# Low-profile hobby servo

**Who needs it**
- Builders of radio-control cars and aircraft who have a standard servo mount but little height above or below it.
- A consumer hobby brand will sell it and have it made under contract. Customers fit it themselves, with horns and mounts they already own.

**Goals**
- Stall torque of 0.69 N·m and speed of 375°/s, both at 6 V
- Holds 0.23 N·m continuously
- Travel of 165° for receiver pulses of 710 to 2360 µs, at 50 Hz
- Free play at the horn under 1.5°
- Stalling against a jammed linkage must not break the gears or case, with horn arms as short as 10 mm

**Size and mass**
- Under 40 mm high, including the output shaft
- Under 50 g without the lead's wires

**Must fit**
- Opening of 41 × 20.5 mm, relieved 10 mm wide and 5 mm deep at the middle of one end for the lead
- Four rubber mounts on 49 × 10 mm, in 4.5 mm holes open to the ends, gripping a 2.5 mm flange
- Horns with the 25-tooth, 5.9 mm spline and an M3 screw
- Receiver supply of 4.8 to 6.0 V through a three-pin JR plug at 2.54 mm pitch, on a lead of at least 250 mm

**Use and service**
- –10 to +50 °C, in dust; no waterproof claim
- The brand repairs returns, so gears must be replaceable without unsoldering

**Making it**
- 30,000 a year
- The maker builds small geared mechanisms. Its finest gear hob is module 0.3, and assembly is by hand.

## Design

**What the horn asks of the motor**

The opening fixes the plan of the case, so I draw it 40.8 × 20.2 mm. Height and mass are where I have choices. I start with the motor, because it is the largest thing inside.

With 1.2 mm walls and draft, the motor room is about 17.3 mm wide at its narrowest. That takes a 17 mm brushed can, 14.5 mm long with its rear boss. Its 4.0 ohm winding gives 2.88 mN·m/A. Behind 0.25 ohm of bridge and lead it draws 6/4.25 = 1.41 A stalled. Less 0.1 A for its own friction, that makes 3.8 mN·m. It turns the free train at about 18,100 rpm.

The output needs 375/6 = 62.5 rpm, so the ratio can't exceed 18,100/62.5 = 290. For torque I assume the worst train efficiency is 0.67, which needs at least 0.69/(0.0038 × 0.67) = 271. The window is narrow, and I aim at its low end to keep the speed.

If the train runs better than I assume, at 0.82, the same motor stalls at 0.85 N·m. The gears and case must survive that figure.

**Stacking it under 40 mm**

The motor could lie along the case or stand with its shaft up. Lying down, its 17 mm diameter replaces 14.5 mm of length, adding 2.5 mm of height. It would also need a crown or bevel gear to turn the corner, which a spur hob can't cut. I stand it up.

The stack then runs from a 1.1 mm floor, past the motor to 16.5 mm, through a 1.3 mm deck, and up the gears to 27.7 mm. The bearing boss ends at 31.7 mm and the spline at 35.6 mm.

The output axis is 9.2 mm from one end wall. The motor is 18.1 mm along from it, with one gear pin between them and another directly over the motor. The gears shuttle between these two pins.

Three stages would save a gear. Each would need about 6.5:1, which at module 0.3 and 8.1 mm centres means 7 teeth driving 47. The root of a 7-tooth pinion has a radius of 0.78 mm, and the bore for a 1.5 mm pin has 0.76 mm. Nothing is left between them, so I use four stages:

- 9:45, 10:44 and 11:43 at module 0.3. Each pair adds up to 54 teeth, so all three share the 8.1 mm centres.
- 12:38 at module 0.4, on 10.0 mm centres.

The total is 272.3:1. The free speed is 18,100 × 6/272.3 = 399°/s.

The second wheel sits directly over the motor pinion, where its pin has nothing to stand on. I mould a bridge over the pinion to hold the pin, and make the wheel hat-shaped to cover the bridge. The bridge is cut back on one side so that the first gear drops straight past it.

**Teeth, pins and the output shaft**

At 0.85 N·m the last mesh carries 0.85/0.0076 = 112 N. Over a 3.5 mm face, with a form factor near 0.33, the pinion tooth sees 112/(3.5 × 0.4 × 0.33) = 240 MPa. That rules out plastic. The compound gears' pinions are 42CrMo4, hobbed and hardened to 52 HRC.

The third wheel carries 42 N, or about 190 MPa at its teeth, so it is steel as well. The second sees about 70 MPa. It and the first are brass, which cuts easily.

These three pinions have their teeth turned down at one end and pressed into matching broached holes in their wheels. The joint is keyed and needs no weld.

The centre pin spans 9.9 mm between bush faces. The 119 N normal tooth force bends it with 119 × 5.35 × 4.55/9.9 = 293 N·mm. A 1.5 mm pin has a section modulus of 0.331 mm³, so this force alone, taken at one point, makes nearly 900 MPa. The third wheel's load raises it to about 960 MPa. I buy hardened dowel pins at 60 HRC, which yield near 2,000 MPa; a soft pin would bend.

The output gear is one piece: wheel, shaft, spline and stop lug. Its spline has a pitch of only 0.74 mm, finer than the module 0.3 hob cuts. Metal injection moulding in 420 stainless forms the spline, teeth and lug together. The horn hole is then tapped, the gear hardened to 45 HRC and its bearing seats ground.

Both output bearings could go above the wheel, but two at 2.5 mm need 5 mm, and only 4 mm separates the gears from the top of the boss. I put a 6 × 10 × 2.5 bearing in the cover and a 5 × 11 × 3 inside a skirt under the wheel. Their centres are 8.35 mm apart.

A 10 mm horn pulls with 85 N at mid-spline. With each bearing loaded in its own worst direction, the upper takes 85 × 12.6/8.35 + 32 = 160 N, against 218 N static. The lower takes 87 + 43 = 130 N, against 280 N. The lower bearing's post is moulded with the deck. That 130 N, acting 3.3 mm above the deck, gives about 26 MPa at the post's root.

**Three mouldings and two stops**

An aluminium case would cool the motor better. The mouldings weigh about 11 g, and aluminium at twice the density would add another 11 g and break the mass limit. I use PA6-GF30, moulded in three pieces: a top cover with the mounting tabs, a middle case with the deck, and a bottom cover. The moulds ask for draft, mostly 0.5 to 1.5°, and for even walls of about 1 to 1.4 mm.

Four 2 × 23 mm screws pass up from below and form their threads in the top cover. Locating lips line the mouldings up, and the seams close face to face.

The lug meets ribs in the cover at 90° each way, 7.5° beyond the working travel. At 0.85 N·m it presses with about 145 N on 3.2 mm², or 45 MPa; moist PA6-GF30 breaks at about 100 MPa. A buttress backs each rib.

**Sensor, board and lead**

A 5 kilohm potentiometer hangs under the deck on the output axis. Its flat tang pushes into a slot in the output gear, so it reads the output directly and gear play stays out of the reading.

The amplifier board lies across the bottom, 33 × 16.4 mm, with a 5.6 mm hole for the motor's rear boss. Two corners are notched 3.7 mm for the case's screw bosses. Notches of that length would leave the sensor's screw hidden, so the one on its side runs 9.1 mm along the board and clears the screw's head by 0.3 mm. The motor's tags and the sensor's legs solder straight into it, so there are no loose wires inside except the lead. A foam pad, squeezed from 1.8 to 1.3 mm, holds the board against its ledges.

The lead is a ribbon of three 1.5 mm wires, about 300 mm long. A rubber grommet grips it in the end wall, squeezed by the bottom cover.

**Putting it together by hand**

The sensor and motor go in from below, then the board is soldered. From above come the short pin, gear 1, gear 2, the output gear and gear 3.

The cover is the awkward step, since two pins must find their bushes unseen. The middle case's lips rise 1.6 mm above the seam, while the pins enter the bushes by only 1.2 mm. The lips therefore set the cover first.

For repair, the four screws free both covers. The four gears above the deck come out in reverse order, and no solder joint is touched. The output gear has to be pulled, since its lower bearing is a light press fit on the post.

The motor's own pinion is shut in under the bridge. To change it, the motor's two screws come out from above and the sensor's screw from below, through the board's notch. Motor, sensor and board then come out downward, still soldered together, and the pinion is pulled off its shaft and a new one pressed on.

**Check against the brief**

- **Stall torque, 0.69 N·m:** to be tested. The calculation just reaches it at my assumed worst efficiency.
- **Speed, 375°/s:** to be tested. The calculation gives 399°/s free at 6 V, which leaves only 6% for scatter between motors and drag in the grease. The motor's maker must agree limits for speed and stall torque.
- **Continuous 0.23 N·m:** to be tested. It takes about 0.54 A, which puts 1.2 W into the winding.
- **Travel, 165°:** to be tested. The stops at ±90° leave room for it, but the amplifier's scaling has to be proved.
- **Free play under 1.5°:** to be tested. I estimate 0.9°, and scatter in the mouldings adds to it.
- **Stall strength with a 10 mm arm:** to be tested. The hand calculations above cover the main teeth, the centre pin, the bearings, the post and the stops, but not the spline or shock loads, which have to be worked out before release.
- **Height under 40 mm:** met, 35.6 mm.
- **Mass under 50 g:** not shown yet, 45 g without the wires. That leaves 5 g for the board's components and the grease, which aren't drawn and have to be weighed.
- **Opening, mounts, horn and plug:** met. The case is 40.8 × 20.2 mm in an opening of 41 × 20.5 mm, and the grommet is 7.8 mm wide and stands 4.4 mm out from its wall, inside the 10 × 5 mm relief. The 2.5 mm flange has 4.5 mm open holes on 49 × 10 mm, the 5.9 mm spline has 25 teeth and an M3 thread, and the plug has three ways at 2.54 mm.
- **Lead, 250 mm:** met, about 300 mm.
- **Supply and –10 to +50 °C:** to be tested. At 4.8 V the speed falls to about 311°/s.
- **Dust:** to be tested. The seams have no seals, and the gap round the output shaft and a 0.9 mm vent over the centre pin are open. If dust gets through, the cover needs a shaft seal and a plugged vent.
- **Gear replacement:** met. The four gears above the deck lift out, and the motor's own pinion comes out below, with motor, sensor and board still soldered together.
- **30,000 a year:** not shown. The mouldings and hobbed gears suit it, but the hand assembly has to be timed.

A long stall puts 1.41² × 4 = 8 W into the motor. Left alone it would overheat, which can burn a hand or start a fire, so the board's circuit limits the current. Once the motor has drawn more than 0.6 A for 5 s, the board holds it to 0.6 A until it needs less. Full stall torque therefore lasts 5 s. In that time the 4 g rotor takes 40 J and warms by about 22 °C on average. After that the winding gets 0.6² × 4 = 1.4 W, and 0.6 A still covers the 0.54 A of the continuous load. How hot the servo gets in a long jam, or in short stalls that keep returning, is to be tested. If the winding passes 155 °C, its class F limit, the board must cut in sooner or hold the motor to a lower current.

Two weak spots stay open. The analog amplifier suits pulses near 50 Hz; at the fast rates of digital servos it would hunt and heat the motor, so I must ask the brand to print the 50 Hz limit on the pack. The gear centres also depend on mouldings held to 0.055 mm each way, which is a close demand on the tools. At worst that takes up the last mesh's whole 0.04 mm of backlash, so the moulder has to prove it on first samples.

design.py (build123d, millimetres) builds the pieces and their assembly, and ends with product, the parts list, where each made piece names the folder of its shop programs. Its other words: bodies: what moves as one, the first standing still; joins: how the copies of a body hold; joints: a tree, each at 0 in the pose drawn; couples: gears, screws, belts and cables; cables: drawn only; order: each copy with the way it comes from, and how far; show: about six seconds of the product at work; yearly: how many are made in a year; spec: the ratings, loads, sizes and flows of such a product; drives: what moves each axis; tools: tool points with their payload; tolerances: datums, sizes and fits that matter, by piece. Part 1 of 2:

FILE: design.py
"""Low-profile analog servo: 0.69 N m and 375 deg/s at 6 V, four metal spur stages, two ball bearings."""
import math
from collections import namedtuple

from build123d import *


# ---------------------------------------------------------------- case, outside (heights from the floor)
LENGTH, WIDTH, CORNER, EDGE = 40.8, 20.2, 1.6, 0.4
LOWER_SEAM, UPPER_SEAM, STEP_Z, ROOF_Z, BOSS_Z, SPLINE_Z = 4.3, 19.0, 25.9, 30.1, 31.7, 35.6
DRAFT, COVER_DRAFT = 0.5, 1.5
LEAN = (UPPER_SEAM - LOWER_SEAM) * math.tan(math.radians(DRAFT))  # how far the middle case narrows, a side
OUTPUT_X = -11.2
BOSS_D, BOSS_TAPER, SHAFT_HOLE = 17.0, 45, 6.3
NOSE_X, NOSE_SPREAD, NOSE_FALL, NOSE_R = -19.8, 25, 30, 6
SHOULDER_X, SHOULDER_SKEW, SHOULDER_FALL, SHOULDER_R = 19.8, 28, 42, 5
RAMP_X, RAMP_WIDTH = 10.3, 6.6
DIMPLE_D, DIMPLE_DEPTH, VENT_D = 1.7, 0.3, 0.9
# Standard servo mounting: four open holes on 49 x 10 for rubber mounts
TAB_Z, TAB_THICK, TAB_SPAN, TAB_WIDTH, TAB_CORNER = 20.3, 2.5, 54.4, 19.4, 0.7
MOUNT_PITCH, MOUNT_HOLE, MOUNT_SLOT = (49.0, 10.0), 4.5, 2.7
TAB_RIB_SPAN, TAB_RIB_WIDTH, TAB_RIB_HIGH, TAB_RIB_DRAFT = 50.0, 2.2, 0.8, 5
SCREW_PITCH, HEAD_NOTCH, HEAD_Z, BOTTOM_EDGE = (36.4, 15.8), 2.0, 1.7, 1.2

# ---------------------------------------------------------------- case, inside
WALL, COVER_WALL, ROOF, FLOOR, DECK = 1.2, 1.1, 1.3, 1.1, 1.3
DECK_Z = 17.8
UNDER_DECK = DECK_Z - DECK
LEAD_IN, LIP_PLAY, EASY_PLAY, INSIDE_R = 0.3, 0.03, 0.1, 0.3
LIP, TOP_LIP, BOTTOM_LIP = 0.8, 1.6, 0.8  # the upper lips set the cover before the gear pins reach their bushes
LIP_SIDE, LIP_END = 28.6, 8.0
SCREW_D, SCREW_LENGTH, SCREW_HOLE, SCREW_PILOT, TIP_ROOM = 2.0, 23, 2.2, 1.7, 0.5
COVER_BOSS, MIDDLE_BOSS, BOTTOM_BOSS = 2.0, 2.0, 2.9  # from a screw's axis to the face of its corner boss
RIB, LEDGE_X, LEDGE_Y, CRADLE = 0.8, -7.3, 7.2, 5.0
BRIDGE_D, BRIDGE_Z, BRIDGE_BACK, BRIDGE_POST, BRIDGE_SLIT, BRIDGE_DRAFT = 6.8, 19.9, 1.05, 3.6, 1.1, 4
STOP_RIB, BUTTRESS, BUTTRESS_R, BOSS_CORE = 1.2, 4.2, 1.5, 14.6

# ---------------------------------------------------------------- gear train, packed with grease
Gear = namedtuple("Gear", "module teeth shift backlash")
PRESSURE_ANGLE, SHIFT = 20, 0.35
# Module, pinion, wheel, and what the wheel's teeth are thinned by: 272.3 to 1 in all, with 0.9 degrees of play at the horn
STAGES = [(0.3, 9, 45, 0.06), (0.3, 10, 44, 0.06), (0.3, 11, 43, 0.04), (0.4, 12, 38, 0.03)]
MOTOR_PINION, PINION_1, PINION_2, PINION_3 = [Gear(m, z, SHIFT, 0.01) for m, z, _, _ in STAGES]
WHEEL_1, WHEEL_2, WHEEL_3, OUTPUT_WHEEL = [Gear(m, z, -SHIFT, thinned) for m, _, z, thinned in STAGES]
CENTRE_X = OUTPUT_X + PINION_3.module * (PINION_3.teeth + OUTPUT_WHEEL.teeth) / 2
MOTOR_X = CENTRE_X + PINION_1.module * (PINION_1.teeth + WHEEL_2.teeth) / 2
FACE_1, FACE_2, FACE_3, OUTPUT_FACE = 1.0, 1.4, 2.0, 3.5
GAP, HUB, BREAK = 0.2, 0.1, 0.1  # small clearances; a pinion's end past its wheel; edges
END_PLAY, WHEEL_GAP = 0.2, 0.5  # wheels that overlap stay 0.3 apart when one floats, for tilt and the mouldings' scatter
PIN_D, PIN_CHAMFER, PIN_BORE, PIN_PRESS, CENTRE_PIN, SHORT_PIN, SHORT_PIN_SEAT = 1.5, 0.15, 1.52, 1.48, 12.5, 8, 1.6
BUSH_D, BUSH_FLANGE_D, BUSH_FLANGE, BUSH_SEAT, BUSH_BOSS = 3.03, 3.8, 0.2, 3.0, 5.2
Bush = namedtuple("Bush", "body bore lead_in")
COVER_BUSH, DECK_BUSH = Bush(1.1, PIN_BORE, LEAD_IN), Bush(DECK - BREAK, PIN_PRESS, PIN_CHAMFER)
HAT_D, HAT_BORE, HAT_CROWN = 9.4, 7.4, 1.5
RUNNING = 0.02  # play a side in pilots and in the bought units
KEY_PRESS = 0.02  # on each flank and tip of a pinion's hard stub teeth, which shave their seat in the wheel

PINION_1_Z = DECK_Z + BUSH_FLANGE
WHEEL_1_Z = PINION_1_Z + HUB
WHEEL_2_Z = WHEEL_1_Z + FACE_1 + WHEEL_GAP
PINION_3_Z = WHEEL_2_Z + FACE_2 + WHEEL_GAP
OUTPUT_Z = PINION_3_Z + HUB
WHEEL_3_Z = OUTPUT_Z + OUTPUT_FACE + WHEEL_GAP
TRAIN_TOP = WHEEL_3_Z + FACE_3 + HUB
TOP_BUSH_Z = TRAIN_TOP + END_PLAY + BUSH_FLANGE
BUSH_SEAT_DEPTH = COVER_BUSH.body + BREAK
PIN_TOP = DECK_Z - DECK_BUSH.body + CENTRE_PIN  # the centre pin is pressed flush with the foot of its bush
BRIDGE_TOP = PIN_TOP - SHORT_PIN
PINION_2_Z = BRIDGE_TOP + SHORT_PIN_SEAT
HAT_Z = PINION_2_Z + HUB + HAT_CROWN

# Each pinion: teeth, whole length, length of the stub that is pressed into its wheel
PINIONS = {1: (PINION_1, PINION_3_Z - PINION_1_Z, FACE_1 + HUB),
           2: (PINION_2, TRAIN_TOP - PINION_2_Z, HAT_CROWN + HUB),
           3: (PINION_3, TRAIN_TOP - PINION_3_Z, FACE_3 + HUB)}

# ---------------------------------------------------------------- output
# Standard 25T servo spline, 5.9 across, tapped M3 for the horn screw
SPLINE_TEETH, SPLINE_D, SPLINE_ROOT, SPLINE_CHAMFER = 25, 5.9, 5.3, 0.3
SPLINE_CREST, SPLINE_BASE = 0.16, 0.84  # a tooth's width at tip and root, as shares of the pitch
HORN_THREAD, HORN_PITCH, HORN_DEPTH, HORN_DRILL_DEPTH = 3.0, 0.5, 6.5, 8.0
HORN_SINK, HORN_MOUTH, HORN_MOUTH_DEPTH = 3.9, 3.2, 1.1
Bearing = namedtuple("Bearing", "bore outer width ring")
UPPER_BEARING, LOWER_BEARING = Bearing(6, 10, 2.5, 0.45), Bearing(5, 11, 3, 0.8)  # MR106 and 618/5, 218 and 280 N static
UPPER_BEARING_Z, LOWER_BEARING_Z = TRAIN_TOP + WHEEL_GAP, WHEEL_2_Z
BEARING_RELIEF, BEARING_BOSS = 0.2, 12.0
UPPER_SEAT, LOWER_SEAT, POST_SEAT = UPPER_BEARING.outer - 0.04, LOWER_BEARING.outer - 0.01, LOWER_BEARING.bore + 0.02  # light press fits
JOURNAL = UPPER_BEARING.bore - 0.01  # slides into its bearing as the cover goes on
COLLAR_D, SKIRT_D, POST_D, POST_BORE, POST_DRAFT = 6.4, 13.2, 5.7, 3.2, 0.7
POST_TOP = LOWER_BEARING_Z + LOWER_BEARING.width - HUB
TRAVEL = 165  # for pulses of 710 to 2360 microseconds
LUG_WIDTH, LUG_INNER, LUG_OUTER, LUG_HIGH, STOP_RADIUS = 2.4, 4.4, 6.8, 2.6, 6.0  # the lug meets the ribs at 90 degrees each way
STOP_RIB_Z = OUTPUT_Z + OUTPUT_FACE + 2 * END_PLAY
TANG, TANG_SLOT_LENGTH, TANG_SLOT_DEPTH = 1.2, 3.2, 2.2  # a push fit on the plastic tang, so that the feedback has no play

# ---------------------------------------------------------------- motor, sensor and board
MOTOR_D, MOTOR_LENGTH, MOTOR_BOSS, MOTOR_NOSE, MOTOR_TAIL = 17.0, 13.0, 5.0, 0.9, 1.5
MOTOR_SHAFT, MOTOR_PINION_BORE, MOTOR_PINION_LENGTH = 1.2, 1.18, 1.6
MOTOR_EDGE, MOTOR_END, MOTOR_OHMS = 0.6, 1.7, 4.0
# In the motor's face: two tapped holes, and one plain hole for the deck's peg, so that it goes in one way round only
MOTOR_CIRCLE, MOTOR_SCREW_D, MOTOR_SCREW_PITCH, MOTOR_SCREW_LENGTH, MOTOR_SCREW_HOLE = 12.0, 1.6, 0.35, 3, 1.8
PEG_D, PEG_HIGH, PEG_HOLE = 1.4, 1.0, 1.6
MOTOR_SCREWS = [(0, k * MOTOR_CIRCLE / 2) for k in (-1, 1)]
ARMATURE_D, ARMATURE_LENGTH, ARMATURE_SET_BACK, COMMUTATOR_D = 11.0, 7.0, 2.3, 3.0
MOTOR_PINION_Z = WHEEL_1_Z - GAP
TAG_PITCH, TAG, LEG_END = 12.0, (1.2, 0.3), 1.8  # the motor's tags and the sensor's legs end at this height, under the board
POT_Z, POT_SIZE, POT_HIGH, POT_PLATE, POT_BUSH, POT_BUSH_HIGH, POT_SHAFT = 13.4, 10.0, 4.0, 0.6, 6.0, 2.5, 3.0
POT_BOSS, POT_EAR_Y, POT_EAR, POT_SCREW_D, POT_SCREW_LENGTH, POT_PILOT = 8.0, 6.8, 3.4, 1.7, 5, 1.4
POT_PILOT_TOP = POT_Z - POT_PLATE + POT_SCREW_LENGTH + TIP_ROOM
POT_LEG, POT_LEG_PITCH, POT_LEG_Y, POT_LEG_BEND = (0.6, 0.3), 2.0, -6.6, 0.6
POT_CORNER, POT_FLOOR = 1.0, 1.0
BOARD_Z, BOARD_THICK, BOARD_X, BOARD_WIDTH, BOARD_NOTCH, BOARD_CORNER = 2.4, 0.8, (-18.4, 14.6), 16.4, 3.7, 1.0
BOARD_TOP = BOARD_Z + BOARD_THICK
SENSOR_NOTCH = OUTPUT_X + POT_EAR / 2 + GAP - BOARD_X[0]  # the corner notch on this side runs on past the sensor's screw, for repairs
BOARD_MOTOR_HOLE, TAG_HOLE, LEAD_HOLE, POT_HOLE = 5.6, 1.6, 0.9, 1.0
LEAD_PADS = [(-5.6, 2.0 * k) for k in (-1, 0, 1)]  # signal, plus, minus
POT_PADS = [(OUTPUT_X + k * POT_LEG_PITCH, POT_LEG_Y) for k in (-1, 0, 1)]  # minus, wiper, reference
TAG_PADS = [(MOTOR_X, k * TAG_PITCH / 2) for k in (-1, 1)]  # plus, minus
PAD_X, PAD_SIZE, PAD_THICK = -11.0, 8.0, 1.8

# ---------------------------------------------------------------- lead
WIRE, LEAD_Z = 1.5, 6.5
NECK = (6.6, 2 * (LEAD_Z - LOWER_SEAM))  # the grommet's waist as fitted, wide and high
GROMMET_RIM, GROMMET_FLANGE, SLEEVE, SLEEVE_TIP = 0.6, 0.8, 3.6, (6.2, 3.2)
GROMMET_R, NOTCH_DRAFT = 1.0, 3
WAIST_SQUEEZE, WIRE_GRIP = 0.5, 0.1  # drawn free: the bottom cover squeezes the waist onto the ribbon
END_WALL_X = LEAN - LENGTH / 2
# JR servo plug: three sockets at 2.54 for 0.64 square pins
PLUG, PLUG_PITCH, PLUG_KEY, PLUG_KEY_LENGTH, CONTACT, CONTACT_LENGTH = (14.2, 2.7, 7.9), 2.54, 0.7, 9.2, 1.6, 11.5
PLUG_NOSE, PLUG_FUNNEL, PLUG_RELIEF, LATCH_X, LATCH_WINDOW = 0.8, 25, 10.2, 5.9, 1.8
HEADER_PIN, SOCKET_LENGTH = 0.64, 6.5
GRIP_RIB, GRIP_PITCH = 0.5, 0.9
PLUG_AT, PLUG_TURN = (-67.4, 48.1, PLUG[2] / 2), 59
# The ribbon's middle wire: x, y, z and how far the ribbon has twisted on edge
LEAD_WAY = [(-25.5, 0, LEAD_Z, 0), (-30.7, -1.5, 6.1, 30), (-32.5, -9.4, 4.5, 80), (-31, -18.4, 3.4, 90), (-25.4, -31.3, 2.3, 80),
            (-14, -40.8, 2.3, 80), (-2.6, -43.6, 2.3, 90), (11.3, -39.7, 2.3, 90), (25.6, -29.6, 2.3, 90), (36, -17.5, 2.3, 90),
            (40.1, 3.8, 2.3, 90), (41.5, 21, 2.3, 85), (35.6, 38.7, 2.3, 62), (19.8, 58.6, 2.3, 68), (3, 71.6, 2.3, 85),
            (-18.4, 71.6, 2.6, 90), (-40.7, 65.7, 3.3, 90), (-58.5, 55.2, 3.9, 90)]

UP, DOWN = (0, 0, 1), (0, 0, -1)
ON_BASE = (Align.CENTER, Align.CENTER, Align.MIN)
HANGING = (Align.CENTER, Align.CENTER, Align.MAX)


def tan(degrees):
    return math.tan(math.radians(degrees))


def polar(radius, angle):
    return radius * math.cos(angle), radius * math.sin(angle)


def level(z):
    return Plane.XY.offset(z)


def downward(z):
    return Plane((0, 0, z), x_dir=(1, 0, 0), z_dir=(0, 0, -1))


SCREW_PLACES = [(i * SCREW_PITCH[0] / 2, j * SCREW_PITCH[1] / 2) for i in (-1, 1) for j in (-1, 1)]


# ================================================================ sketches and tool bodies
def footprint(inset=0.0):
    with BuildSketch() as plan:
        RectangleRounded(LENGTH - 2 * inset, WIDTH - 2 * inset, CORNER - inset)
    return plan.sketch


def corners(reach):
    """Four squares that cover the case's corners, rounded about the screws."""
    with BuildSketch() as plan:
        for x, y in SCREW_PLACES:
            with Locations((x + math.copysign(reach, x), y + math.copysign(reach, y))):
                RectangleRounded(4 * reach, 4 * reach, reach)
    return plan.sketch


def room(inset, boss):
    """The inside of a case moulding, between its four corner bosses."""
    with BuildSketch() as plan:
        Rectangle(LENGTH - 2 * inset, WIDTH - 2 * inset)
        add(corners(boss), mode=Mode.SUBTRACT)
        at_wall = [v for v in plan.vertices() if abs(v.X) > LENGTH / 2 - inset - 0.01 or abs(v.Y) > WIDTH / 2 - inset - 0.01]
        fillet(at_wall, 2 * INSIDE_R)
    return plan.sketch


def tapered(plan, start, end, angle):
    """A plan drawn from one height to another, narrowing by the draft angle, with its far edges rounded."""
    with BuildPart() as prism:
        with BuildSketch(level(start)):
            add(plan)
        extrude(amount=end - start)
        draft(prism.faces().filter_by(Plane.XY, reverse=True), level(start) if end > start else downward(start), angle)
        fillet(prism.edges().group_by(Axis.Z)[-1 if end > start else 0], INSIDE_R)
    return prism.part


def lips(inset, thick):
    """Locating strips along the four straight walls."""
    with BuildSketch() as plan:
        with GridLocations(0, WIDTH - 2 * inset - thick, 1, 2):
            Rectangle(LIP_SIDE, thick)
        with GridLocations(LENGTH - 2 * inset - thick, 0, 2, 1):
            Rectangle(thick, LIP_END)
    return plan.sketch


def roof_fall(drop=0.0):
    """What the two skewed shoulders and the ramp take off the motor end of the roof; with a drop, off its underside."""
    high, far = ROOF_Z - STEP_Z, 16
    back = drop * tan(SHOULDER_FALL / 2)
    run = high / tan(SHOULDER_FALL)
    foot = Plane((SHOULDER_X, RAMP_WIDTH / 2, STEP_Z - drop), x_dir=(1, tan(SHOULDER_SKEW), 0), z_dir=(tan(SHOULDER_SKEW), -1, 0))
    with BuildPart() as cut:
        with BuildSketch(foot) as shoulder:
            Polygon((-back, 0), (far, 0), (far, high + 2), (-far, high + 2), (-far, high), (-back - run, high), align=None)
            fillet(shoulder.vertices().sort_by_distance((-back - run, high))[0], SHOULDER_R - drop)
        extrude(amount=far, both=True)
        split(bisect_by=Plane.XZ, keep=Keep.BOTTOM)
        mirror(about=Plane.XZ)
        with BuildSketch(Plane.XZ.shift_origin((0, 0, -drop))):
            Polygon((RAMP_X, ROOF_Z), (SHOULDER_X, STEP_Z), (LENGTH, STEP_Z), (LENGTH, ROOF_Z + 1), (RAMP_X, ROOF_Z + 1), align=None)
        extrude(amount=RAMP_WIDTH / 2 + drop, both=True)
    return cut.part


def output_boss():
    """The low cone round the output, drawn out into a nose that falls to the end wall."""
    radius, spread, high = BOSS_D / 2, math.radians(NOSE_SPREAD), BOSS_Z - ROOF_Z
    touch = polar(radius, math.pi / 2 + spread)
    end = (-BOSS_D, touch[1] - (BOSS_D + touch[0]) * tan(NOSE_SPREAD))
    with BuildPart() as boss:
        with BuildSketch(Plane((OUTPUT_X, 0, ROOF_Z))):
            with BuildLine():
                ThreePointArc((touch[0], -touch[1]), (radius, 0), touch)
                Polyline(touch, end, (end[0], -end[1]), (touch[0], -touch[1]))
            make_face()
        extrude(amount=high, taper=BOSS_TAPER)
        fillet(boss.edges().group_by(Axis.Z)[-1], 2 * EDGE)
        crest = (NOSE_X + high / tan(NOSE_FALL), BOSS_Z)
        with BuildSketch(Plane.XZ) as side:
            Polygon((NOSE_X, ROOF_Z), (0, ROOF_Z), (0, BOSS_Z), crest, align=None)
            fillet(side.vertices().sort_by_distance(crest)[0], NOSE_R)
        extrude(amount=WIDTH / 2, both=True, mode=Mode.INTERSECT)
    return boss.part


def pinion_room():
    """The room for the motor's front boss and pinion, through the deck and under the bridge."""
    radius = MOTOR_BOSS / 2 + RUNNING
    with BuildPart() as core:
        with BuildSketch(Plane.XZ):
            Polygon((0, UNDER_DECK), (radius + LEAD_IN, UNDER_DECK), (radius, UNDER_DECK + LEAD_IN), (radius, DECK_Z),
                    (radius - (BRIDGE_Z - DECK_Z) * tan(BRIDGE_DRAFT), BRIDGE_Z), (0, BRIDGE_Z), align=None)
        revolve(axis=Axis.Z)
    return Pos(MOTOR_X, 0) * core.part


def seat(diameter, depth, lead=LEAD_IN, taper=0.0):
    """A flat-bottomed bore with a lead-in, from z = 0 downward."""
    with BuildPart() as bore:
        with BuildSketch(Plane.XZ):
            Polygon((0, 0), (0, -depth), (diameter / 2 - depth * tan(taper), -depth), (diameter / 2, -lead), (diameter / 2 + lead, 0), align=None)
        revolve(axis=Axis.Z)
    return bore.part


def half_section(*points):
    """A turned piece's section from (radius, z) points, ready to revolve about Z."""
    with BuildSketch(Plane.XZ) as section:
        Polygon(*points, align=None)
    return section.sketch


# ================================================================ involute teeth
def pitch_radius(gear):
    return gear.module * gear.teeth / 2


def tip_radius(gear):
    return pitch_radius(gear) + gear.module * (1 + gear.shift)


def root_radius(gear):
    return tip_radius(gear) - 2.25 * gear.module


def stub_radius(gear):
    return pitch_radius(gear) + gear.module / 2


def base_radius(gear):
    return pitch_radius(gear) * math.cos(math.radians(PRESSURE_ANGLE))


def half_tooth(gear, radius):
    """Half the angle that a tooth takes at this radius."""
    pressure, here = math.radians(PRESSURE_ANGLE), math.acos(min(base_radius(gear) / radius, 1))
    thick = math.pi / 2 + 2 * gear.shift * math.tan(pressure) - gear.backlash / gear.module
    return thick / gear.teeth + (math.tan(pressure) - pressure) - (math.tan(here) - here)


def tooth_gaps(gear):
    """What the hob takes out of a blank, leaving a tooth on +x."""
    low, high = max(base_radius(gear), root_radius(gear) + gear.module / 4), tip_radius(gear) + gear.module / 10
    flank = [polar(r, math.pi / gear.teeth - half_tooth(gear, r)) for r in (low, (low + high) / 2, high)]
    other = [(x, -y) for x, y in flank]
    with BuildSketch() as gap:
        with BuildLine():
            ThreePointArc(*flank)
            ThreePointArc(*other)
            ThreePointArc(flank[0], (root_radius(gear), 0), other[0])
            Polyline(flank[-1], (high + gear.module, 0), other[-1])
        make_face()
    with BuildSketch() as gaps:
        with PolarLocations(0, gear.teeth, 180 / gear.teeth):
            add(gap.sketch)
    return gaps.sketch


def keyed_hole(pinion):
    """Corners of the broached hole that grips a pinion's stub teeth."""
    radii = (base_radius(pinion) - pinion.module / 8, pitch_radius(pinion), stub_radius(pinion) - KEY_PRESS)
    flank = [(r, half_tooth(pinion, r) - KEY_PRESS / r) for r in radii]
    tooth = [(r, -half) for r, half in flank] + flank[::-1]
    return [polar(r, 2 * math.pi * k / pinion.teeth + half) for k in range(pinion.teeth) for r, half in tooth]


def spline_grooves():
    """The ring that the 25 V-shaped grooves take off the shaft's end."""
    step = 2 * math.pi / SPLINE_TEETH
    flank = [(SPLINE_ROOT / 2, SPLINE_BASE / 2), (SPLINE_D / 2 + LIP_PLAY, SPLINE_CREST / 2)]
    tooth = [(r, -share) for r, share in flank] + flank[::-1]
    with BuildSketch() as ring:
        Circle(SPLINE_D)
        Polygon(*[polar(r, (k + share) * step) for k in range(SPLINE_TEETH) for r, share in tooth], align=None, mode=Mode.SUBTRACT)
    return ring.sketch


# ================================================================ case
def make_top_cover():
    with BuildPart() as cover:
        with BuildSketch(level(TAB_Z)):
            add(footprint())
        extrude(amount=ROOF_Z - TAB_Z, taper=COVER_DRAFT)
        add(roof_fall(), mode=Mode.SUBTRACT)
        walls = [f for f in cover.faces() if f.bounding_box().min.Z < TAB_Z + 0.01 < f.bounding_box().max.Z]
        fillet([e for f in walls for e in f.edges() if e.bounding_box().min.Z > STEP_Z - 0.01], EDGE)
        with BuildSketch(level(UPPER_SEAM)):
            add(footprint())
        extrude(amount=TAB_Z - UPPER_SEAM)
        add(output_boss())

        # Mounting tabs with their keyholes and ribs
        with BuildSketch(level(TAB_Z)):
            RectangleRounded(TAB_SPAN, TAB_WIDTH, TAB_CORNER)
            with GridLocations(*MOUNT_PITCH, 2, 2):
                Circle(MOUNT_HOLE / 2, mode=Mode.SUBTRACT)
            with GridLocations(TAB_SPAN, MOUNT_PITCH[1], 2, 2):
                Rectangle(MOUNT_HOLE, MOUNT_SLOT, mode=Mode.SUBTRACT)
        extrude(amount=TAB_THICK)
        with BuildPart():
            with BuildSketch(level(TAB_Z + TAB_THICK)):
                SlotOverall(TAB_RIB_SPAN, TAB_RIB_WIDTH)
            rib = extrude(amount=TAB_RIB_HIGH, taper=TAB_RIB_DRAFT)
            fillet(rib.edges().group_by(Axis.Z)[-1], EDGE)

        # Gear room, under a roof of even thickness
        with BuildPart(mode=Mode.SUBTRACT):
            add(tapered(room(COVER_WALL, COVER_BOSS), UPPER_SEAM, ROOF_Z - ROOF, DRAFT))
            add(roof_fall(ROOF), mode=Mode.SUBTRACT)

        with Locations(downward(ROOF_Z - ROOF)):  # cores out the boss round the bearing
            with Locations((OUTPUT_X, 0)):
                Cone(BOSS_CORE / 2, BOSS_CORE / 2 - GAP, ROOF, rotation=(180, 0, 0), align=ON_BASE, mode=Mode.SUBTRACT)

        # Bosses for the bearing and the pin bushes, and the two stop ribs, each with a buttress behind the lug
        with Locations((OUTPUT_X, 0, UPPER_BEARING_Z)):
            Cylinder(BEARING_BOSS / 2, ROOF_Z - UPPER_BEARING_Z, align=ON_BASE)
        with Locations((CENTRE_X, 0, TOP_BUSH_Z), (MOTOR_X, 0, TOP_BUSH_Z)):
            Cylinder(BUSH_BOSS / 2, ROOF, align=ON_BASE)
        with BuildSketch(downward(ROOF_Z)) as stops:
            with Locations((OUTPUT_X + (LUG_WIDTH + STOP_RIB) / 2, 0)):
                Rectangle(STOP_RIB, WIDTH - 1.5 * COVER_WALL)
            with Locations((OUTPUT_X + (LUG_WIDTH + BUTTRESS) / 2, 0)):
                with GridLocations(0, 2 * STOP_RADIUS, 1, 2):
                    Rectangle(BUTTRESS, STOP_RIB)
            roots = [(OUTPUT_X + LUG_WIDTH / 2 + STOP_RIB, k * (STOP_RADIUS + STOP_RIB / 2)) for k in (-1, 1)]
            fillet([stops.vertices().sort_by_distance(root)[0] for root in roots], BUTTRESS_R)
        extrude(amount=ROOF_Z - STOP_RIB_Z, taper=DRAFT)
        with Locations((OUTPUT_X, 0, UPPER_BEARING_Z)):
            Cylinder(UPPER_BEARING.outer / 2 + LEAD_IN, UPPER_BEARING_Z - UPPER_SEAM, align=HANGING, mode=Mode.SUBTRACT)
        with Locations(downward(UPPER_BEARING_Z)):
            with Locations((OUTPUT_X, 0)):
                add(seat(UPPER_SEAT, UPPER_BEARING.width), mode=Mode.SUBTRACT)
                Cylinder(UPPER_BEARING.outer / 2 - UPPER_BEARING.ring, UPPER_BEARING.width + BEARING_RELIEF, align=HANGING, mode=Mode.SUBTRACT)
                Cylinder(SHAFT_HOLE / 2, BOSS_Z, align=HANGING, mode=Mode.SUBTRACT)
        with Locations(downward(TOP_BUSH_Z)):
            with Locations((CENTRE_X, 0), (MOTOR_X, 0)):
                add(seat(BUSH_SEAT, BUSH_SEAT_DEPTH, BREAK), mode=Mode.SUBTRACT)
        with Locations((CENTRE_X, 0, ROOF_Z)):
            CounterBoreHole(VENT_D / 2, DIMPLE_D / 2, DIMPLE_DEPTH, ROOF)

        # Pilot holes for the case screws
        with Locations(downward(UPPER_SEAM)):
            for x, y in SCREW_PLACES:
                with Locations((x, y)):
                    floor = HEAD_Z + SCREW_LENGTH + TIP_ROOM if x > 0 else ROOF_Z - ROOF
                    add(seat(SCREW_PILOT, floor - UPPER_SEAM, taper=DRAFT), mode=Mode.SUBTRACT)
    return cover.part


def make_middle_case():
    high = UPPER_SEAM - LOWER_SEAM
    with BuildPart() as case:
        with BuildSketch(downward(UPPER_SEAM)):
            add(footprint())
        extrude(amount=high, taper=DRAFT)

        # Motor and sensor room under the deck, gear tray above it
        add(tapered(room(LEAN + WALL, MIDDLE_BOSS), LOWER_SEAM, UNDER_DECK, DRAFT), mode=Mode.SUBTRACT)
        with BuildSketch(level(DECK_Z)):
            add(room(COVER_WALL, COVER_BOSS))
        extrude(amount=UPPER_SEAM - DECK_Z, mode=Mode.SUBTRACT)
        with BuildPart():
            with BuildSketch(level(DECK_Z)):
                add(lips(COVER_WALL + LIP_PLAY, LIP))
            crest = extrude(amount=UPPER_SEAM + TOP_LIP - DECK_Z).edges().group_by(Axis.Z)[-1]
            chamfer([edge for axis in (Axis.X, Axis.Y) for end in (0, -1) for edge in crest.group_by(axis)[end]], LEAD_IN)
            with BuildSketch(level(DECK_Z)):
                add(lips(COVER_WALL - LIP, 2 * LIP + LIP_PLAY))
            extrude(amount=UPPER_SEAM - DECK_Z)

        # Ribs that cradle the motor and end as ledges for the board
        with BuildPart():
            with BuildSketch(downward(UNDER_DECK)):
                with Locations((MOTOR_X - CRADLE, 0), (MOTOR_X + CRADLE, 0), (LEDGE_X, 0)):
                    Rectangle(RIB + 2 * LEAN, WIDTH - WALL)
                with Locations((LEDGE_X, 0)):
                    Rectangle(2 * RIB, 2 * LEDGE_Y - 2 * LEAN, mode=Mode.SUBTRACT)
                with Locations((MOTOR_X, 0)):
                    Circle(MOTOR_D / 2 + EASY_PLAY, mode=Mode.SUBTRACT)
            extrude(amount=UNDER_DECK - BOARD_TOP, taper=DRAFT)
            with Locations((0, 0, LOWER_SEAM)):
                with GridLocations(0, WIDTH, 1, 2):
                    Box(LENGTH, 2 * (WALL + GAP), LOWER_SEAM, align=HANGING, mode=Mode.SUBTRACT)

        # The grommet's notch
        with BuildSketch(Plane.YZ.offset(-LENGTH / 2)) as notch:
            with Locations((0, LOWER_SEAM)):
                Trapezoid(NECK[0] + GAP, NECK[1], 90 - NOTCH_DRAFT, align=(Align.CENTER, Align.MIN))
            fillet(notch.vertices().group_by(Axis.Y)[-1], GROMMET_R)
        extrude(amount=2 * WALL, mode=Mode.SUBTRACT)

        # Post for the lower bearing, braced across the deck
        with Locations((OUTPUT_X, 0, DECK_Z)):
            Cone(POST_D / 2 + (LOWER_BEARING_Z - DECK_Z) * tan(POST_DRAFT), POST_D / 2, LOWER_BEARING_Z - DECK_Z, align=ON_BASE)
            Box(RIB, WIDTH - 2 * COVER_WALL, UPPER_SEAM - DECK_Z, align=ON_BASE)
        with Locations((OUTPUT_X, 0, LOWER_BEARING_Z)):
            Cylinder(POST_SEAT / 2, POST_TOP - LOWER_BEARING_Z, align=ON_BASE)
        chamfer(case.edges().group_by(Axis.Z)[-1], LEAD_IN)

        # Seat and screw boss for the potentiometer
        with BuildSketch(downward(UNDER_DECK)):
            with Locations((OUTPUT_X, 0)):
                Circle(POT_BOSS / 2)
            with Locations((OUTPUT_X, -POT_EAR_Y - POT_EAR / 8)):
                RectangleRounded(POT_EAR, POT_EAR * 1.25, POT_EAR / 4)
        extrude(amount=UNDER_DECK - POT_Z, taper=DRAFT)
        with BuildSketch(Plane((OUTPUT_X, POT_EAR_Y, DECK_Z))):
            Circle(POT_EAR / 2)
        extrude(amount=POT_PILOT_TOP + RIB - DECK_Z, taper=COVER_DRAFT)
        with Locations(downward(POT_Z)):
            with Locations((OUTPUT_X, 0)):
                add(seat(POT_BUSH + 2 * RUNNING, UNDER_DECK - POT_Z), mode=Mode.SUBTRACT)
            with Locations((OUTPUT_X, -POT_EAR_Y)):
                add(seat(POT_PILOT, POT_PILOT_TOP - POT_Z, taper=DRAFT), mode=Mode.SUBTRACT)
        with Locations((OUTPUT_X, 0, UNDER_DECK)):
            through = POST_TOP - UNDER_DECK
            Cone(POST_BORE / 2 + through * tan(POST_DRAFT), POST_BORE / 2, through, align=ON_BASE, mode=Mode.SUBTRACT)

        # Bridge over the motor pinion with the short pin's post, cut back so that gear 1 drops straight past it
        with BuildPart():
            with BuildSketch(Plane((MOTOR_X, 0, DECK_Z))):
                Circle(BRIDGE_D / 2)
            extrude(amount=BRIDGE_TOP - DECK_Z, taper=COVER_DRAFT)
            with BuildSketch(Plane((MOTOR_X, 0, BRIDGE_TOP))):
                Circle(BRIDGE_POST / 2)
            extrude(amount=SHORT_PIN_SEAT, taper=DRAFT)
            split(bisect_by=Plane((MOTOR_X - BRIDGE_BACK, 0, BRIDGE_Z), z_dir=(1, 0, -tan(DRAFT))))
        add(pinion_room(), mode=Mode.SUBTRACT)
        with Locations((MOTOR_X, 0, PINION_2_Z)):  # the teeth push the pin away from the open side of its seat
            add(seat(PIN_D, SHORT_PIN_SEAT, BREAK), mode=Mode.SUBTRACT)
            Box(BRIDGE_POST, BRIDGE_SLIT, SHORT_PIN_SEAT, align=(Align.MAX, Align.CENTER, Align.MAX), mode=Mode.SUBTRACT)
        with Locations((CENTRE_X, 0, DECK_Z)):
            add(seat(BUSH_SEAT, DECK, BREAK), mode=Mode.SUBTRACT)

        # Holes for the motor's screws, and the peg that clocks it
        with Locations(*[(MOTOR_X + x, y, DECK_Z) for x, y in MOTOR_SCREWS]):
            Hole(MOTOR_SCREW_HOLE / 2, DECK)
        with BuildPart():
            with Locations((MOTOR_X + MOTOR_CIRCLE / 2, 0, UNDER_DECK)):
                peg = Cylinder(PEG_D / 2, PEG_HIGH, align=HANGING)
            chamfer(peg.edges().sort_by(Axis.Z)[0], LEAD_IN)

        with Locations(level(LOWER_SEAM)):
            with Locations(*SCREW_PLACES):
                Cone(SCREW_HOLE / 2 + LEAN, SCREW_HOLE / 2, high, align=ON_BASE, mode=Mode.SUBTRACT)
    return case.part


def make_bottom_cover():
    with BuildPart() as cover:
        with BuildSketch(downward(LOWER_SEAM)):
            add(footprint())
        extrude(amount=LOWER_SEAM, taper=COVER_DRAFT)
        fillet(cover.edges().group_by(Axis.Z)[0], BOTTOM_EDGE)
        with BuildSketch():
            add(corners(HEAD_NOTCH))
        extrude(amount=HEAD_Z, mode=Mode.SUBTRACT)

        # Tray for the board, and four lips that enter the middle case round its corner bosses
        add(tapered(room(WALL + LEAN, BOTTOM_BOSS), LOWER_SEAM, FLOOR, COVER_DRAFT), mode=Mode.SUBTRACT)
        with BuildSketch(level(LOWER_SEAM)):
            add(room(WALL + LEAN + EASY_PLAY, MIDDLE_BOSS + EASY_PLAY))
            add(corners(BOTTOM_BOSS), mode=Mode.INTERSECT)
        extrude(amount=BOTTOM_LIP)
        chamfer(cover.edges().group_by(Axis.Z)[-1], LEAD_IN / 2)
        with Locations(*SCREW_PLACES):
            Hole(SCREW_HOLE / 2)
    return cover.part


# ================================================================ gears
def pinion_blank(number):
    """A pinion's outside as (radius, z), from the stub's end up."""
    gear, length, stub = PINIONS[number]
    tip, small = tip_radius(gear), stub_radius(gear)
    return [(small - LEAD_IN / 2, 0), (small, LEAD_IN), (small, stub), (tip, stub), (tip, length - BREAK), (tip - BREAK, length)]


def rim(gear, face):
    """A wheel's rim as (radius, z), with broken edges."""
    tip = tip_radius(gear)
    return [(tip - BREAK, 0), (tip, BREAK), (tip, face - BREAK), (tip - BREAK, face)]


def pinion(number):
    gear, length, _ = PINIONS[number]
    bore, lead = PIN_BORE / 2, PIN_CHAMFER
    with BuildPart() as part:
        revolve(half_section((bore, lead), (bore + lead, 0), *pinion_blank(number), (bore + lead, length), (bore, length - lead)), Axis.Z)
        extrude(tooth_gaps(gear), length, dir=UP, mode=Mode.SUBTRACT)
    return part.part


def wheel(gear, keyed_to, section):
    high = max(z for _, z in section)
    with BuildPart() as part:
        revolve(half_section(*section), Axis.Z)
        extrude(tooth_gaps(gear), high, dir=UP, mode=Mode.SUBTRACT)
        with BuildSketch():
            Polygon(*keyed_hole(keyed_to), align=None)
        extrude(amount=high, mode=Mode.SUBTRACT)
    return part.part


def make_first_pinion():
    return pinion(1)


def make_second_pinion():
    return pinion(2)


def make_third_pinion():
    return pinion(3)


def make_first_wheel():
    return wheel(WHEEL_1, PINION_1, [(0, 0), *rim(WHEEL_1, FACE_1), (0, FACE_1)])


HAT_HIGH = HAT_Z - WHEEL_2_Z
HAT_OUTSIDE = [*rim(WHEEL_2, FACE_2), (HAT_D / 2, FACE_2), (HAT_D / 2, HAT_HIGH - LEAD_IN), (HAT_D / 2 - LEAD_IN, HAT_HIGH)]


def make_second_wheel():
    """Hat-shaped, to clear the bridge over the motor pinion."""
    ceiling = HAT_HIGH - HAT_CROWN
    hollow = [(0, HAT_HIGH), (0, ceiling), (HAT_BORE / 2, ceiling), (HAT_BORE / 2, BREAK), (HAT_BORE / 2 + BREAK, 0)]
    return wheel(WHEEL_2, PINION_2, hollow + HAT_OUTSIDE)


def make_third_wheel():
    return wheel(WHEEL_3, PINION_3, [(0, 0), *rim(WHEEL_3, FACE_3), (0, FACE_3)])


def make_motor_pinion():
    bore, length = MOTOR_PINION_BORE / 2, MOTOR_PINION_LENGTH
    with BuildPart() as part:
        revolve(half_section((bore, 0), *rim(MOTOR_PINION, length), (bore, length)), Axis.Z)
        extrude(tooth_gaps(MOTOR_PINION), length, dir=UP, mode=Mode.SUBTRACT)
    return part.part


# The output gear, from the underside of its wheel
COLLAR_TOP, SPLINE_FOOT, OUTPUT_LENGTH = UPPER_BEARING_Z - END_PLAY - OUTPUT_Z, BOSS_Z - OUTPUT_Z + HUB, SPLINE_Z - OUTPUT_Z
SKIRT_END = LOWER_BEARING_Z - OUTPUT_Z
RECESS_SHOULDER = SKIRT_END + LOWER_BEARING.width
RECESS_RELIEF_D, RECESS_TOP = LOWER_BEARING.outer - 2 * LOWER_BEARING.ring, RECESS_SHOULDER + BEARING_RELIEF


def output_moulding(stock=0.0):
    """The output gear without its screw hole, and with this much left a side on its two bearing seats."""
    recess, relief, tip, journal, spline = LOWER_SEAT / 2, RECESS_RELIEF_D / 2, tip_radius(OUTPUT_WHEEL), JOURNAL / 2 + stock, SPLINE_D / 2
    with BuildPart() as gear:
        revolve(half_section(
            (0, RECESS_TOP), (relief, RECESS_TOP), (relief, RECESS_SHOULDER), (recess - stock, RECESS_SHOULDER),
            (recess - stock, SKIRT_END + LEAD_IN + stock), (recess + LEAD_IN, SKIRT_END), (SKIRT_D / 2 - BREAK, SKIRT_END), (SKIRT_D / 2, 0),
            (tip, 0), (tip, OUTPUT_FACE - BREAK), (tip - BREAK, OUTPUT_FACE),
            (COLLAR_D / 2, OUTPUT_FACE), (COLLAR_D / 2, COLLAR_TOP), (journal, COLLAR_TOP),
            (journal, SPLINE_FOOT - LEAD_IN), (spline, SPLINE_FOOT), (spline, OUTPUT_LENGTH - SPLINE_CHAMFER),
            (SPLINE_ROOT / 2 - BREAK, OUTPUT_LENGTH), (0, OUTPUT_LENGTH)), Axis.Z)
        extrude(tooth_gaps(OUTPUT_WHEEL), OUTPUT_FACE, dir=UP, mode=Mode.SUBTRACT)
        with BuildSketch(level(SPLINE_FOOT)):
            add(spline_grooves())
        extrude(amount=OUTPUT_LENGTH - SPLINE_FOOT, mode=Mode.SUBTRACT)
        with Locations((0, 0, OUTPUT_LENGTH)):
            CounterSinkHole(HORN_MOUTH / 2, HORN_SINK / 2, HORN_MOUTH_DEPTH, 90)

        # Stop lug, and the slot for the sensor's tang
        with BuildSketch(level(OUTPUT_FACE)):
            with Locations((-(LUG_INNER + LUG_OUTER) / 2, 0)):
                RectangleRounded(LUG_OUTER - LUG_INNER, LUG_WIDTH, GAP)
        extrude(amount=LUG_HIGH, taper=DRAFT)
        with BuildSketch(level(RECESS_TOP)):
            RectangleRounded(TANG, TANG_SLOT_LENGTH, BREAK)
        extrude(amount=TANG_SLOT_DEPTH, mode=Mode.SUBTRACT)
    return gear.part


def make_output_gear():
    # Moulded in stainless steel with its teeth and spline, since the shop has no hob so fine
    with BuildPart() as gear:
        add(output_moulding())
        with Locations((0, 0, OUTPUT_LENGTH)):
            Hole(HORN_THREAD / 2, HORN_DEPTH)
            Hole((HORN_THREAD - HORN_PITCH) / 2, HORN_DRILL_DEPTH)
    return gear.part


def bush_outside(bush):
    """A bush's outside as (radius, z), from the end of its body up."""
    body, flange = BUSH_D / 2, BUSH_FLANGE_D / 2
    return [(body - BREAK, -bush.body), (body, LEAD_IN - bush.body), (body, 0), (flange, 0), (flange, BUSH_FLANGE)]


def flanged_bush(bush):
    """Knurled on its body; its flange is the thrust face for the gear beside it."""
    bore = bush.bore / 2
    with BuildPart() as part:
        revolve(half_section((bore, -bush.body), *bush_outside(bush), (bore + bush.lead_in, BUSH_FLANGE), (bore, BUSH_FLANGE - bush.lead_in)), Axis.Z)
    return part.part


def make_pin_bush():
    return flanged_bush(COVER_BUSH)


def make_deck_bush():
    return flanged_bush(DECK_BUSH)


# ================================================================ board, pad and grommet
def board_outline():
    with BuildSketch() as plan:
        with Locations((sum(BOARD_X) / 2, 0)):
            Rectangle(BOARD_X[1] - BOARD_X[0], BOARD_WIDTH)
        for side, length in ((-1, BOARD_NOTCH), (1, SENSOR_NOTCH)):
            with Locations((BOARD_X[0], side * BOARD_WIDTH / 2)):
                Rectangle(2 * length, 2 * BOARD_NOTCH, mode=Mode.SUBTRACT)
        fillet(plan.vertices(), BOARD_CORNER)
        with Locations((MOTOR_X, 0)):
            Circle(BOARD_MOTOR_HOLE / 2, mode=Mode.SUBTRACT)
    return plan.sketch


def make_amplifier_board():
    with BuildPart() as board:
        extrude(board_outline(), BOARD_THICK)
        for places, diameter in ((LEAD_PADS, LEAD_HOLE), (POT_PADS, POT_HOLE), (TAG_PADS, TAG_HOLE)):
            with Locations(*places):
                Hole(diameter / 2)
    return board.part


def make_foam_pad():
    """Self-adhesive foam, drawn free; it is squeezed by 28% under the board."""
    with BuildPart() as pad:
        with BuildSketch():
            RectangleRounded(PAD_SIZE, PAD_SIZE, BOARD_CORNER)
        extrude(amount=PAD_THICK)
    return pad.part


GROMMET_X = (-GROMMET_FLANGE - SLEEVE, WALL + GROMMET_FLANGE)  # its two ends, from the outside of the end wall


def ribbon_way():
    with BuildSketch(Plane.YZ) as way:
        SlotOverall(3 * WIRE - WIRE_GRIP, WIRE - WIRE_GRIP)
    return way.sketch


def make_grommet():
    with BuildPart() as grommet:
        with BuildSketch(Plane.YZ):
            RectangleRounded(NECK[0], NECK[1] + WAIST_SQUEEZE, GROMMET_R)
        extrude(amount=WALL)
        with BuildSketch(Plane.YZ.offset(-GROMMET_FLANGE), Plane.YZ.offset(WALL)):
            RectangleRounded(NECK[0] + 2 * GROMMET_RIM, NECK[1] + 2 * GROMMET_RIM, GROMMET_R)
        extrude(amount=GROMMET_FLANGE)
        with BuildSketch(Plane.YZ.offset(-GROMMET_FLANGE)):
            RectangleRounded(NECK[0] + GAP, NECK[1] - GAP, GROMMET_R)
        with BuildSketch(Plane.YZ.offset(GROMMET_X[0])):
            RectangleRounded(*SLEEVE_TIP, GROMMET_R)
        loft()
        extrude(ribbon_way(), 2 * SLEEVE, both=True, mode=Mode.SUBTRACT)
    return grommet.part


# ================================================================ bought parts
def make_motor():
    # Can, end bell and tags, from the front face
    with BuildPart() as motor:
        Cylinder(MOTOR_D / 2, MOTOR_LENGTH, align=HANGING)
        fillet(motor.edges().filter_by(GeomType.CIRCLE).sort_by(Axis.Z)[-1], MOTOR_EDGE)
        Cylinder(MOTOR_BOSS / 2, MOTOR_NOSE, align=ON_BASE)
        chamfer(motor.edges().sort_by(Axis.Z)[-1], GAP)
        with Locations((0, 0, -MOTOR_LENGTH)):
            Cylinder(MOTOR_BOSS / 2, MOTOR_TAIL, align=HANGING)
            with GridLocations(0, TAG_PITCH, 1, 2):
                Box(*TAG, UNDER_DECK - MOTOR_LENGTH - LEG_END, align=HANGING)
        with Locations(*MOTOR_SCREWS):
            Hole(MOTOR_SCREW_D / 2, MOTOR_END + TIP_ROOM + GAP)
        with Locations((MOTOR_CIRCLE / 2, 0)):
            Hole(PEG_HOLE / 2, PEG_HIGH + TIP_ROOM)
        Hole(MOTOR_SHAFT / 2 + RUNNING, MOTOR_LENGTH)
        with Locations((0, 0, -MOTOR_LENGTH / 2)):
            Cylinder(ARMATURE_D / 2 + LEAD_IN, MOTOR_LENGTH - 2 * MOTOR_END, mode=Mode.SUBTRACT)
    return motor.part


def make_motor_rotor():
    with BuildPart() as rotor:
        with Locations((0, 0, MOTOR_PINION_Z + MOTOR_PINION_LENGTH - UNDER_DECK)):
            Cylinder(MOTOR_SHAFT / 2, MOTOR_LENGTH + MOTOR_TAIL, align=HANGING)
        chamfer(rotor.edges().filter_by(GeomType.CIRCLE), BREAK)
        with Locations((0, 0, -ARMATURE_SET_BACK)):
            Cylinder(ARMATURE_D / 2, ARMATURE_LENGTH, align=HANGING)
            Cylinder(COMMUTATOR_D / 2, MOTOR_LENGTH - 2 * ARMATURE_SET_BACK, align=HANGING)
    return rotor.part


def make_potentiometer():
    # From the face of its mounting plate
    with BuildPart() as pot:
        with BuildSketch():
            RectangleRounded(POT_SIZE, POT_SIZE, POT_CORNER)
        extrude(amount=-POT_HIGH)
        with BuildSketch():
            with Locations((0, POT_EAR_Y - POT_EAR / 2)):
                SlotCenterToCenter(POT_EAR, POT_EAR, rotation=90)
            with Locations((0, POT_EAR_Y)):
                Circle(POT_SCREW_D / 2 + BREAK, mode=Mode.SUBTRACT)
        extrude(amount=-POT_PLATE)
        Cylinder(POT_BUSH / 2, POT_BUSH_HIGH, align=ON_BASE)
        chamfer(pot.edges().sort_by(Axis.Z)[-1], LEAD_IN)
        with BuildSketch(*[Plane.YZ.offset(x - OUTPUT_X) for x, _ in POT_PADS]):  # three legs, bent down into the board
            with BuildLine():
                FilletPolyline((POT_CORNER - POT_SIZE / 2, POT_FLOOR - POT_HIGH), (POT_LEG_Y, POT_FLOOR - POT_HIGH), (POT_LEG_Y, LEG_END - POT_Z), radius=POT_LEG_BEND)
            trace(line_width=POT_LEG[1])
        extrude(amount=POT_LEG[0] / 2, both=True)
        Hole(POT_SHAFT / 2 + RUNNING, POT_HIGH - POT_FLOOR)
    return pot.part


def make_potentiometer_shaft():
    flats = OUTPUT_Z + RECESS_TOP - LEAD_IN - POT_Z
    with BuildPart() as shaft:
        with Locations((0, 0, POT_FLOOR - POT_HIGH)):
            Cylinder(POT_SHAFT / 2, flats + TANG_SLOT_DEPTH + POT_HIGH - POT_FLOOR, align=ON_BASE)
        with Locations((0, 0, flats)):
            with GridLocations(TANG + POT_SHAFT, 0, 2, 1):
                Box(POT_SHAFT, POT_SHAFT, POT_SHAFT, align=ON_BASE, mode=Mode.SUBTRACT)
        chamfer(shaft.edges().group_by(Axis.Z)[-1], LEAD_IN)
    return shaft.part


def inner_ring(bearing):
    with BuildPart() as ring:
        Cylinder(bearing.bore / 2 + bearing.ring, bearing.width, align=ON_BASE)
        Hole(bearing.bore / 2)
        chamfer(ring.edges().filter_by(GeomType.CIRCLE).group_by(SortBy.RADIUS)[0], BREAK)
    return ring.part


def outer_ring(bearing):
    # Its balls and cage are drawn as one sunk band
    with BuildPart() as ring:
        Cylinder(bearing.outer / 2, bearing.width, align=ON_BASE)
        chamfer(ring.edges().filter_by(GeomType.CIRCLE), BREAK)
        with Locations((0, 0, 0), (0, 0, bearing.width)):
            Hole(bearing.outer / 2 - bearing.ring, GAP)
        Hole(bearing.bore / 2 + bearing.ring + RUNNING)
    return ring.part


def dowel(length):
    with BuildPart() as pin:
        Cylinder(PIN_D / 2, length, align=ON_BASE)
        chamfer(pin.edges().filter_by(GeomType.CIRCLE), PIN_CHAMFER)
    return pin.part


def pan_screw(d, length, head, tip):
    """With a cross recess. head: across and high; tip: across and long."""
    (head_d, high), (tip_d, tip_length) = head, tip
    with BuildPart() as screw:
        revolve(half_section((0, -length), (tip_d / 2, -length), (d / 2, tip_length - length), (d / 2, 0), (head_d / 2, 0), (head_d / 2, high), (0, high)), Axis.Z)
        fillet(screw.edges().filter_by(GeomType.CIRCLE).sort_by(Axis.Z)[-1], 0.6 * d)
        with BuildSketch(Plane.XZ, Plane.YZ):
            Polygon((-0.5 * d, 0.85 * d), (-0.15 * d, 0.3 * d), (0.15 * d, 0.3 * d), (0.5 * d, 0.85 * d), align=None)
        extrude(amount=0.12 * d, both=True, mode=Mode.SUBTRACT)
    return screw.part


def tapping_screw(d, length):
    return pan_screw(d, length, (1.9 * d, 0.83 * d), (0.2 * d, 0.8 * d))


def machine_screw(d, length):
    return pan_screw(d, length, (2 * d, 0.81 * d), (0.75 * d, 0.12 * d))


PLUG_WAYS = [(0, 0, k * PLUG_PITCH) for k in (-1, 0, 1)]


def make_plug():
    """From the middle of its wire end; the sockets open toward -x."""
    length, thick, high = PLUG
    to_nose = (Align.MAX, Align.CENTER, Align.CENTER)
    with BuildPart() as plug:
        Box(*PLUG, align=to_nose)
        chamfer(plug.edges(), BREAK)
        with BuildSketch(Plane.YZ.offset(-length)):  # keying chamfers
            with Locations((-thick / 2, -high / 2), (-thick / 2, high / 2)):
                RegularPolygon(PLUG_KEY, 4)
        extrude(amount=PLUG_KEY_LENGTH, mode=Mode.SUBTRACT)
        with BuildSketch():  # two grip ribs at the wire end
            with Locations(*[(-k * GRIP_PITCH, BREAK - thick / 2) for k in (1, 2)]):
                Circle(GRIP_RIB / 2)
        extrude(amount=high / 2 - GAP, both=True)
        with Locations((LATCH_X - length, thick / 2, 0)):  # window over the latches
            Box(LATCH_WINDOW, thick - CONTACT, high, mode=Mode.SUBTRACT)
        with Locations((-length, thick / 2, 0)):
            Box(2 * PLUG_RELIEF, 2 * GAP, high, mode=Mode.SUBTRACT)
        with Locations(*PLUG_WAYS):
            Box(length - PLUG_NOSE, CONTACT, CONTACT, align=to_nose, mode=Mode.SUBTRACT)
        with BuildSketch(Plane.YZ.offset(-length)):
            with GridLocations(0, PLUG_PITCH, 1, 3):
                Rectangle(CONTACT, CONTACT)
        extrude(amount=PLUG_NOSE, taper=PLUG_FUNNEL, mode=Mode.SUBTRACT)
    return plug.part

def make_plug_contact():
    # From its front: socket box and crimp barrel
    with BuildPart() as contact:
        with BuildSketch(Plane.YZ):
            Rectangle(CONTACT, CONTACT)
            Rectangle(HEADER_PIN, HEADER_PIN, mode=Mode.SUBTRACT)
        extrude(amount=SOCKET_LENGTH)
        with BuildSketch(Plane.YZ.offset(SOCKET_LENGTH)):
            Circle(CONTACT / 2 - GAP)
        extrude(amount=CONTACT_LENGTH - SOCKET_LENGTH)
    return contact.part


# ================================================================ placing
def meshed(turn, gear, toward, mate):
    """The turn of a mate that lies in the direction `toward` from a gear turned by `turn`, in degrees."""
    phase = (toward - turn) * gear.teeth / 360
    return (toward + 180 - (0.5 - phase) * 360 / mate.teeth) % (360 / mate.teeth)


TURN_3 = meshed(0, OUTPUT_WHEEL, 0, PINION_3)
TURN_2 = meshed(TURN_3, WHEEL_3, 0, PINION_2)
TURN_1 = meshed(TURN_2, WHEEL_2, 180, PINION_1)
TURN_MOTOR = meshed(TURN_1, WHEEL_1, 0, MOTOR_PINION)
PLUG_PLACE = Location(PLUG_AT, (0, 0, PLUG_TURN))
OVER = Rot(180, 0, 0)


def lead_wire(k):
    """The way of one lead wire from its pad to its contact: -1 signal, 0 plus, 1 minus."""
    heading = Vector(*polar(1, math.radians(PLUG_TURN)))
    crimp, entry = [(PLUG_PLACE * Pos(x, 0, k * PLUG_PITCH)).position for x in (PLUG_NOSE + CONTACT_LENGTH - PLUG[0], 0.5)]
    way = [((*LEAD_PADS[k + 1], BOARD_TOP), (-0.25, 0, 1)), ((LEAD_PADS[k + 1][0] - 3 * WIRE, k * (WIRE + GAP), LEAD_Z), (-1, 0, 0)),
           ((END_WALL_X + GROMMET_X[1], k * WIRE, LEAD_Z), (-1, 0, 0))]
    middle = [Vector(x, y, z) for x, y, z, _ in LEAD_WAY] + [Vector(PLUG_AT)]
    for i, (*_, twist) in enumerate(LEAD_WAY):
        along = ((middle[i + 1] - middle[i]).normalized() + (middle[i] - middle[i - 1]).normalized()).normalized() if i else Vector(-1, 0, 0)
        flat, upright = polar(k * WIRE, math.radians(twist))
        way.append((middle[i] + along.cross(Vector(0, 0, 1)) * flat + Vector(0, 0, upright), along))
    way += [(entry, -heading), (crimp, -heading)]
    return [["case", [round(v, 2) for v in at], [round(v, 2) for v in along]] for at, along in way]


if __name__ == "__main__":
    bush, contact = make_pin_bush(), make_plug_contact()
    case_screw, motor_screw = tapping_screw(SCREW_D, SCREW_LENGTH), machine_screw(MOTOR_SCREW_D, MOTOR_SCREW_LENGTH)
    assembly = Compound(children=[
        Location() * make_middle_case(),  # Middle case-1
        Location() * make_top_cover(),  # Top cover-1
        Location() * make_bottom_cover(),  # Bottom cover-1
        *[Location((x, y, HEAD_Z)) * OVER * case_screw for x, y in SCREW_PLACES],  # Case screw
        Location((OUTPUT_X, 0, OUTPUT_Z)) * make_output_gear(),  # Output gear-1
        Location((OUTPUT_X, 0, UPPER_BEARING_Z)) * inner_ring(UPPER_BEARING),  # Upper bearing inner ring-1
        Location((OUTPUT_X, 0, UPPER_BEARING_Z)) * outer_ring(UPPER_BEARING),  # Upper bearing outer ring-1
        Location((OUTPUT_X, 0, LOWER_BEARING_Z)) * inner_ring(LOWER_BEARING),  # Lower bearing inner ring-1
        Location((OUTPUT_X, 0, LOWER_BEARING_Z)) * outer_ring(LOWER_BEARING),  # Lower bearing outer ring-1
        Location((CENTRE_X, 0, WHEEL_3_Z), (0, 0, TURN_3)) * make_third_wheel(),  # Third wheel-1
        Location((CENTRE_X, 0, TRAIN_TOP), (0, 0, TURN_3)) * OVER * make_third_pinion(),  # Third pinion-1
        Location((MOTOR_X, 0, WHEEL_2_Z), (0, 0, TURN_2)) * make_second_wheel(),  # Second wheel-1
        Location((MOTOR_X, 0, PINION_2_Z), (0, 0, TURN_2)) * make_second_pinion(),  # Second pinion-1
        Location((CENTRE_X, 0, WHEEL_1_Z), (0, 0, TURN_1)) * make_first_wheel(),  # First wheel-1
        Location((CENTRE_X, 0, PINION_1_Z), (0, 0, TURN_1)) * make_first_pinion(),  # First pinion-1
        Location((MOTOR_X, 0, MOTOR_PINION_Z), (0, 0, TURN_MOTOR)) * make_motor_pinion(),  # Motor pinion-1
        Location((CENTRE_X, 0, PIN_TOP - CENTRE_PIN)) * dowel(CENTRE_PIN),  # Centre pin-1
        Location((MOTOR_X, 0, PIN_TOP - SHORT_PIN)) * dowel(SHORT_PIN),  # Short pin-1
        Location((CENTRE_X, 0, DECK_Z)) * make_deck_bush(),  # Deck bush-1
        *[Location((x, 0, TOP_BUSH_Z)) * OVER * bush for x in (CENTRE_X, MOTOR_X)],  # Pin bush
        Location((MOTOR_X, 0, UNDER_DECK)) * make_motor(),  # Motor-1
        Location((MOTOR_X, 0, UNDER_DECK)) * make_motor_rotor(),  # Motor rotor-1
        *[Location((MOTOR_X + x, y, DECK_Z)) * motor_screw for x, y in MOTOR_SCREWS],  # Motor screw
        Location((OUTPUT_X, 0, POT_Z)) * make_potentiometer(),  # Potentiometer-1
        Location((OUTPUT_X, 0, POT_Z)) * make_potentiometer_shaft(),  # Potentiometer shaft-1
        Location((OUTPUT_X, POT_EAR_Y, POT_Z - POT_PLATE)) * OVER * tapping_screw(POT_SCREW_D, POT_SCREW_LENGTH),  # Potentiometer screw-1
        Location((0, 0, BOARD_Z)) * make_amplifier_board(),  # Amplifier board-1
        Location((PAD_X, 0, FLOOR)) * make_foam_pad(),  # Foam pad-1
        Location((END_WALL_X, 0, LEAD_Z)) * make_grommet(),  # Grommet-1
        PLUG_PLACE * make_plug(),  # Plug-1
        *[PLUG_PLACE * Location((PLUG_NOSE - PLUG[0], 0, z)) * contact for _, _, z in PLUG_WAYS],  # Plug contact
    ])

CASE = {"material": "PA6-GF30", "finish": "#1c1b1a plastic"}
# Bar as supplied, 30 HRC. The pinions are hardened to 52 HRC; their bores, which a maker laps afterwards, stay as reamed
DARK_STEEL = {"material": "alloy steel 42CrMo4", "finish": "blackened steel"}
BRASS = {"material": "brass C360", "finish": "brass"}
MOTOR = f"brushed DC motor 17 x 14.5 mm, 6 V, {MOTOR_OHMS} ohm, 18600 rpm at 0.1 A, 4.0 mN m stalled at 1.5 A, class F winding"
POT = "potentiometer 5 kohm linear, 220 degrees, centre within 1%, with legs for the board"
JR_PLUG = "JR plug, 3-pin 2.54 mm connector for the 6 V DC supply and the pulse"
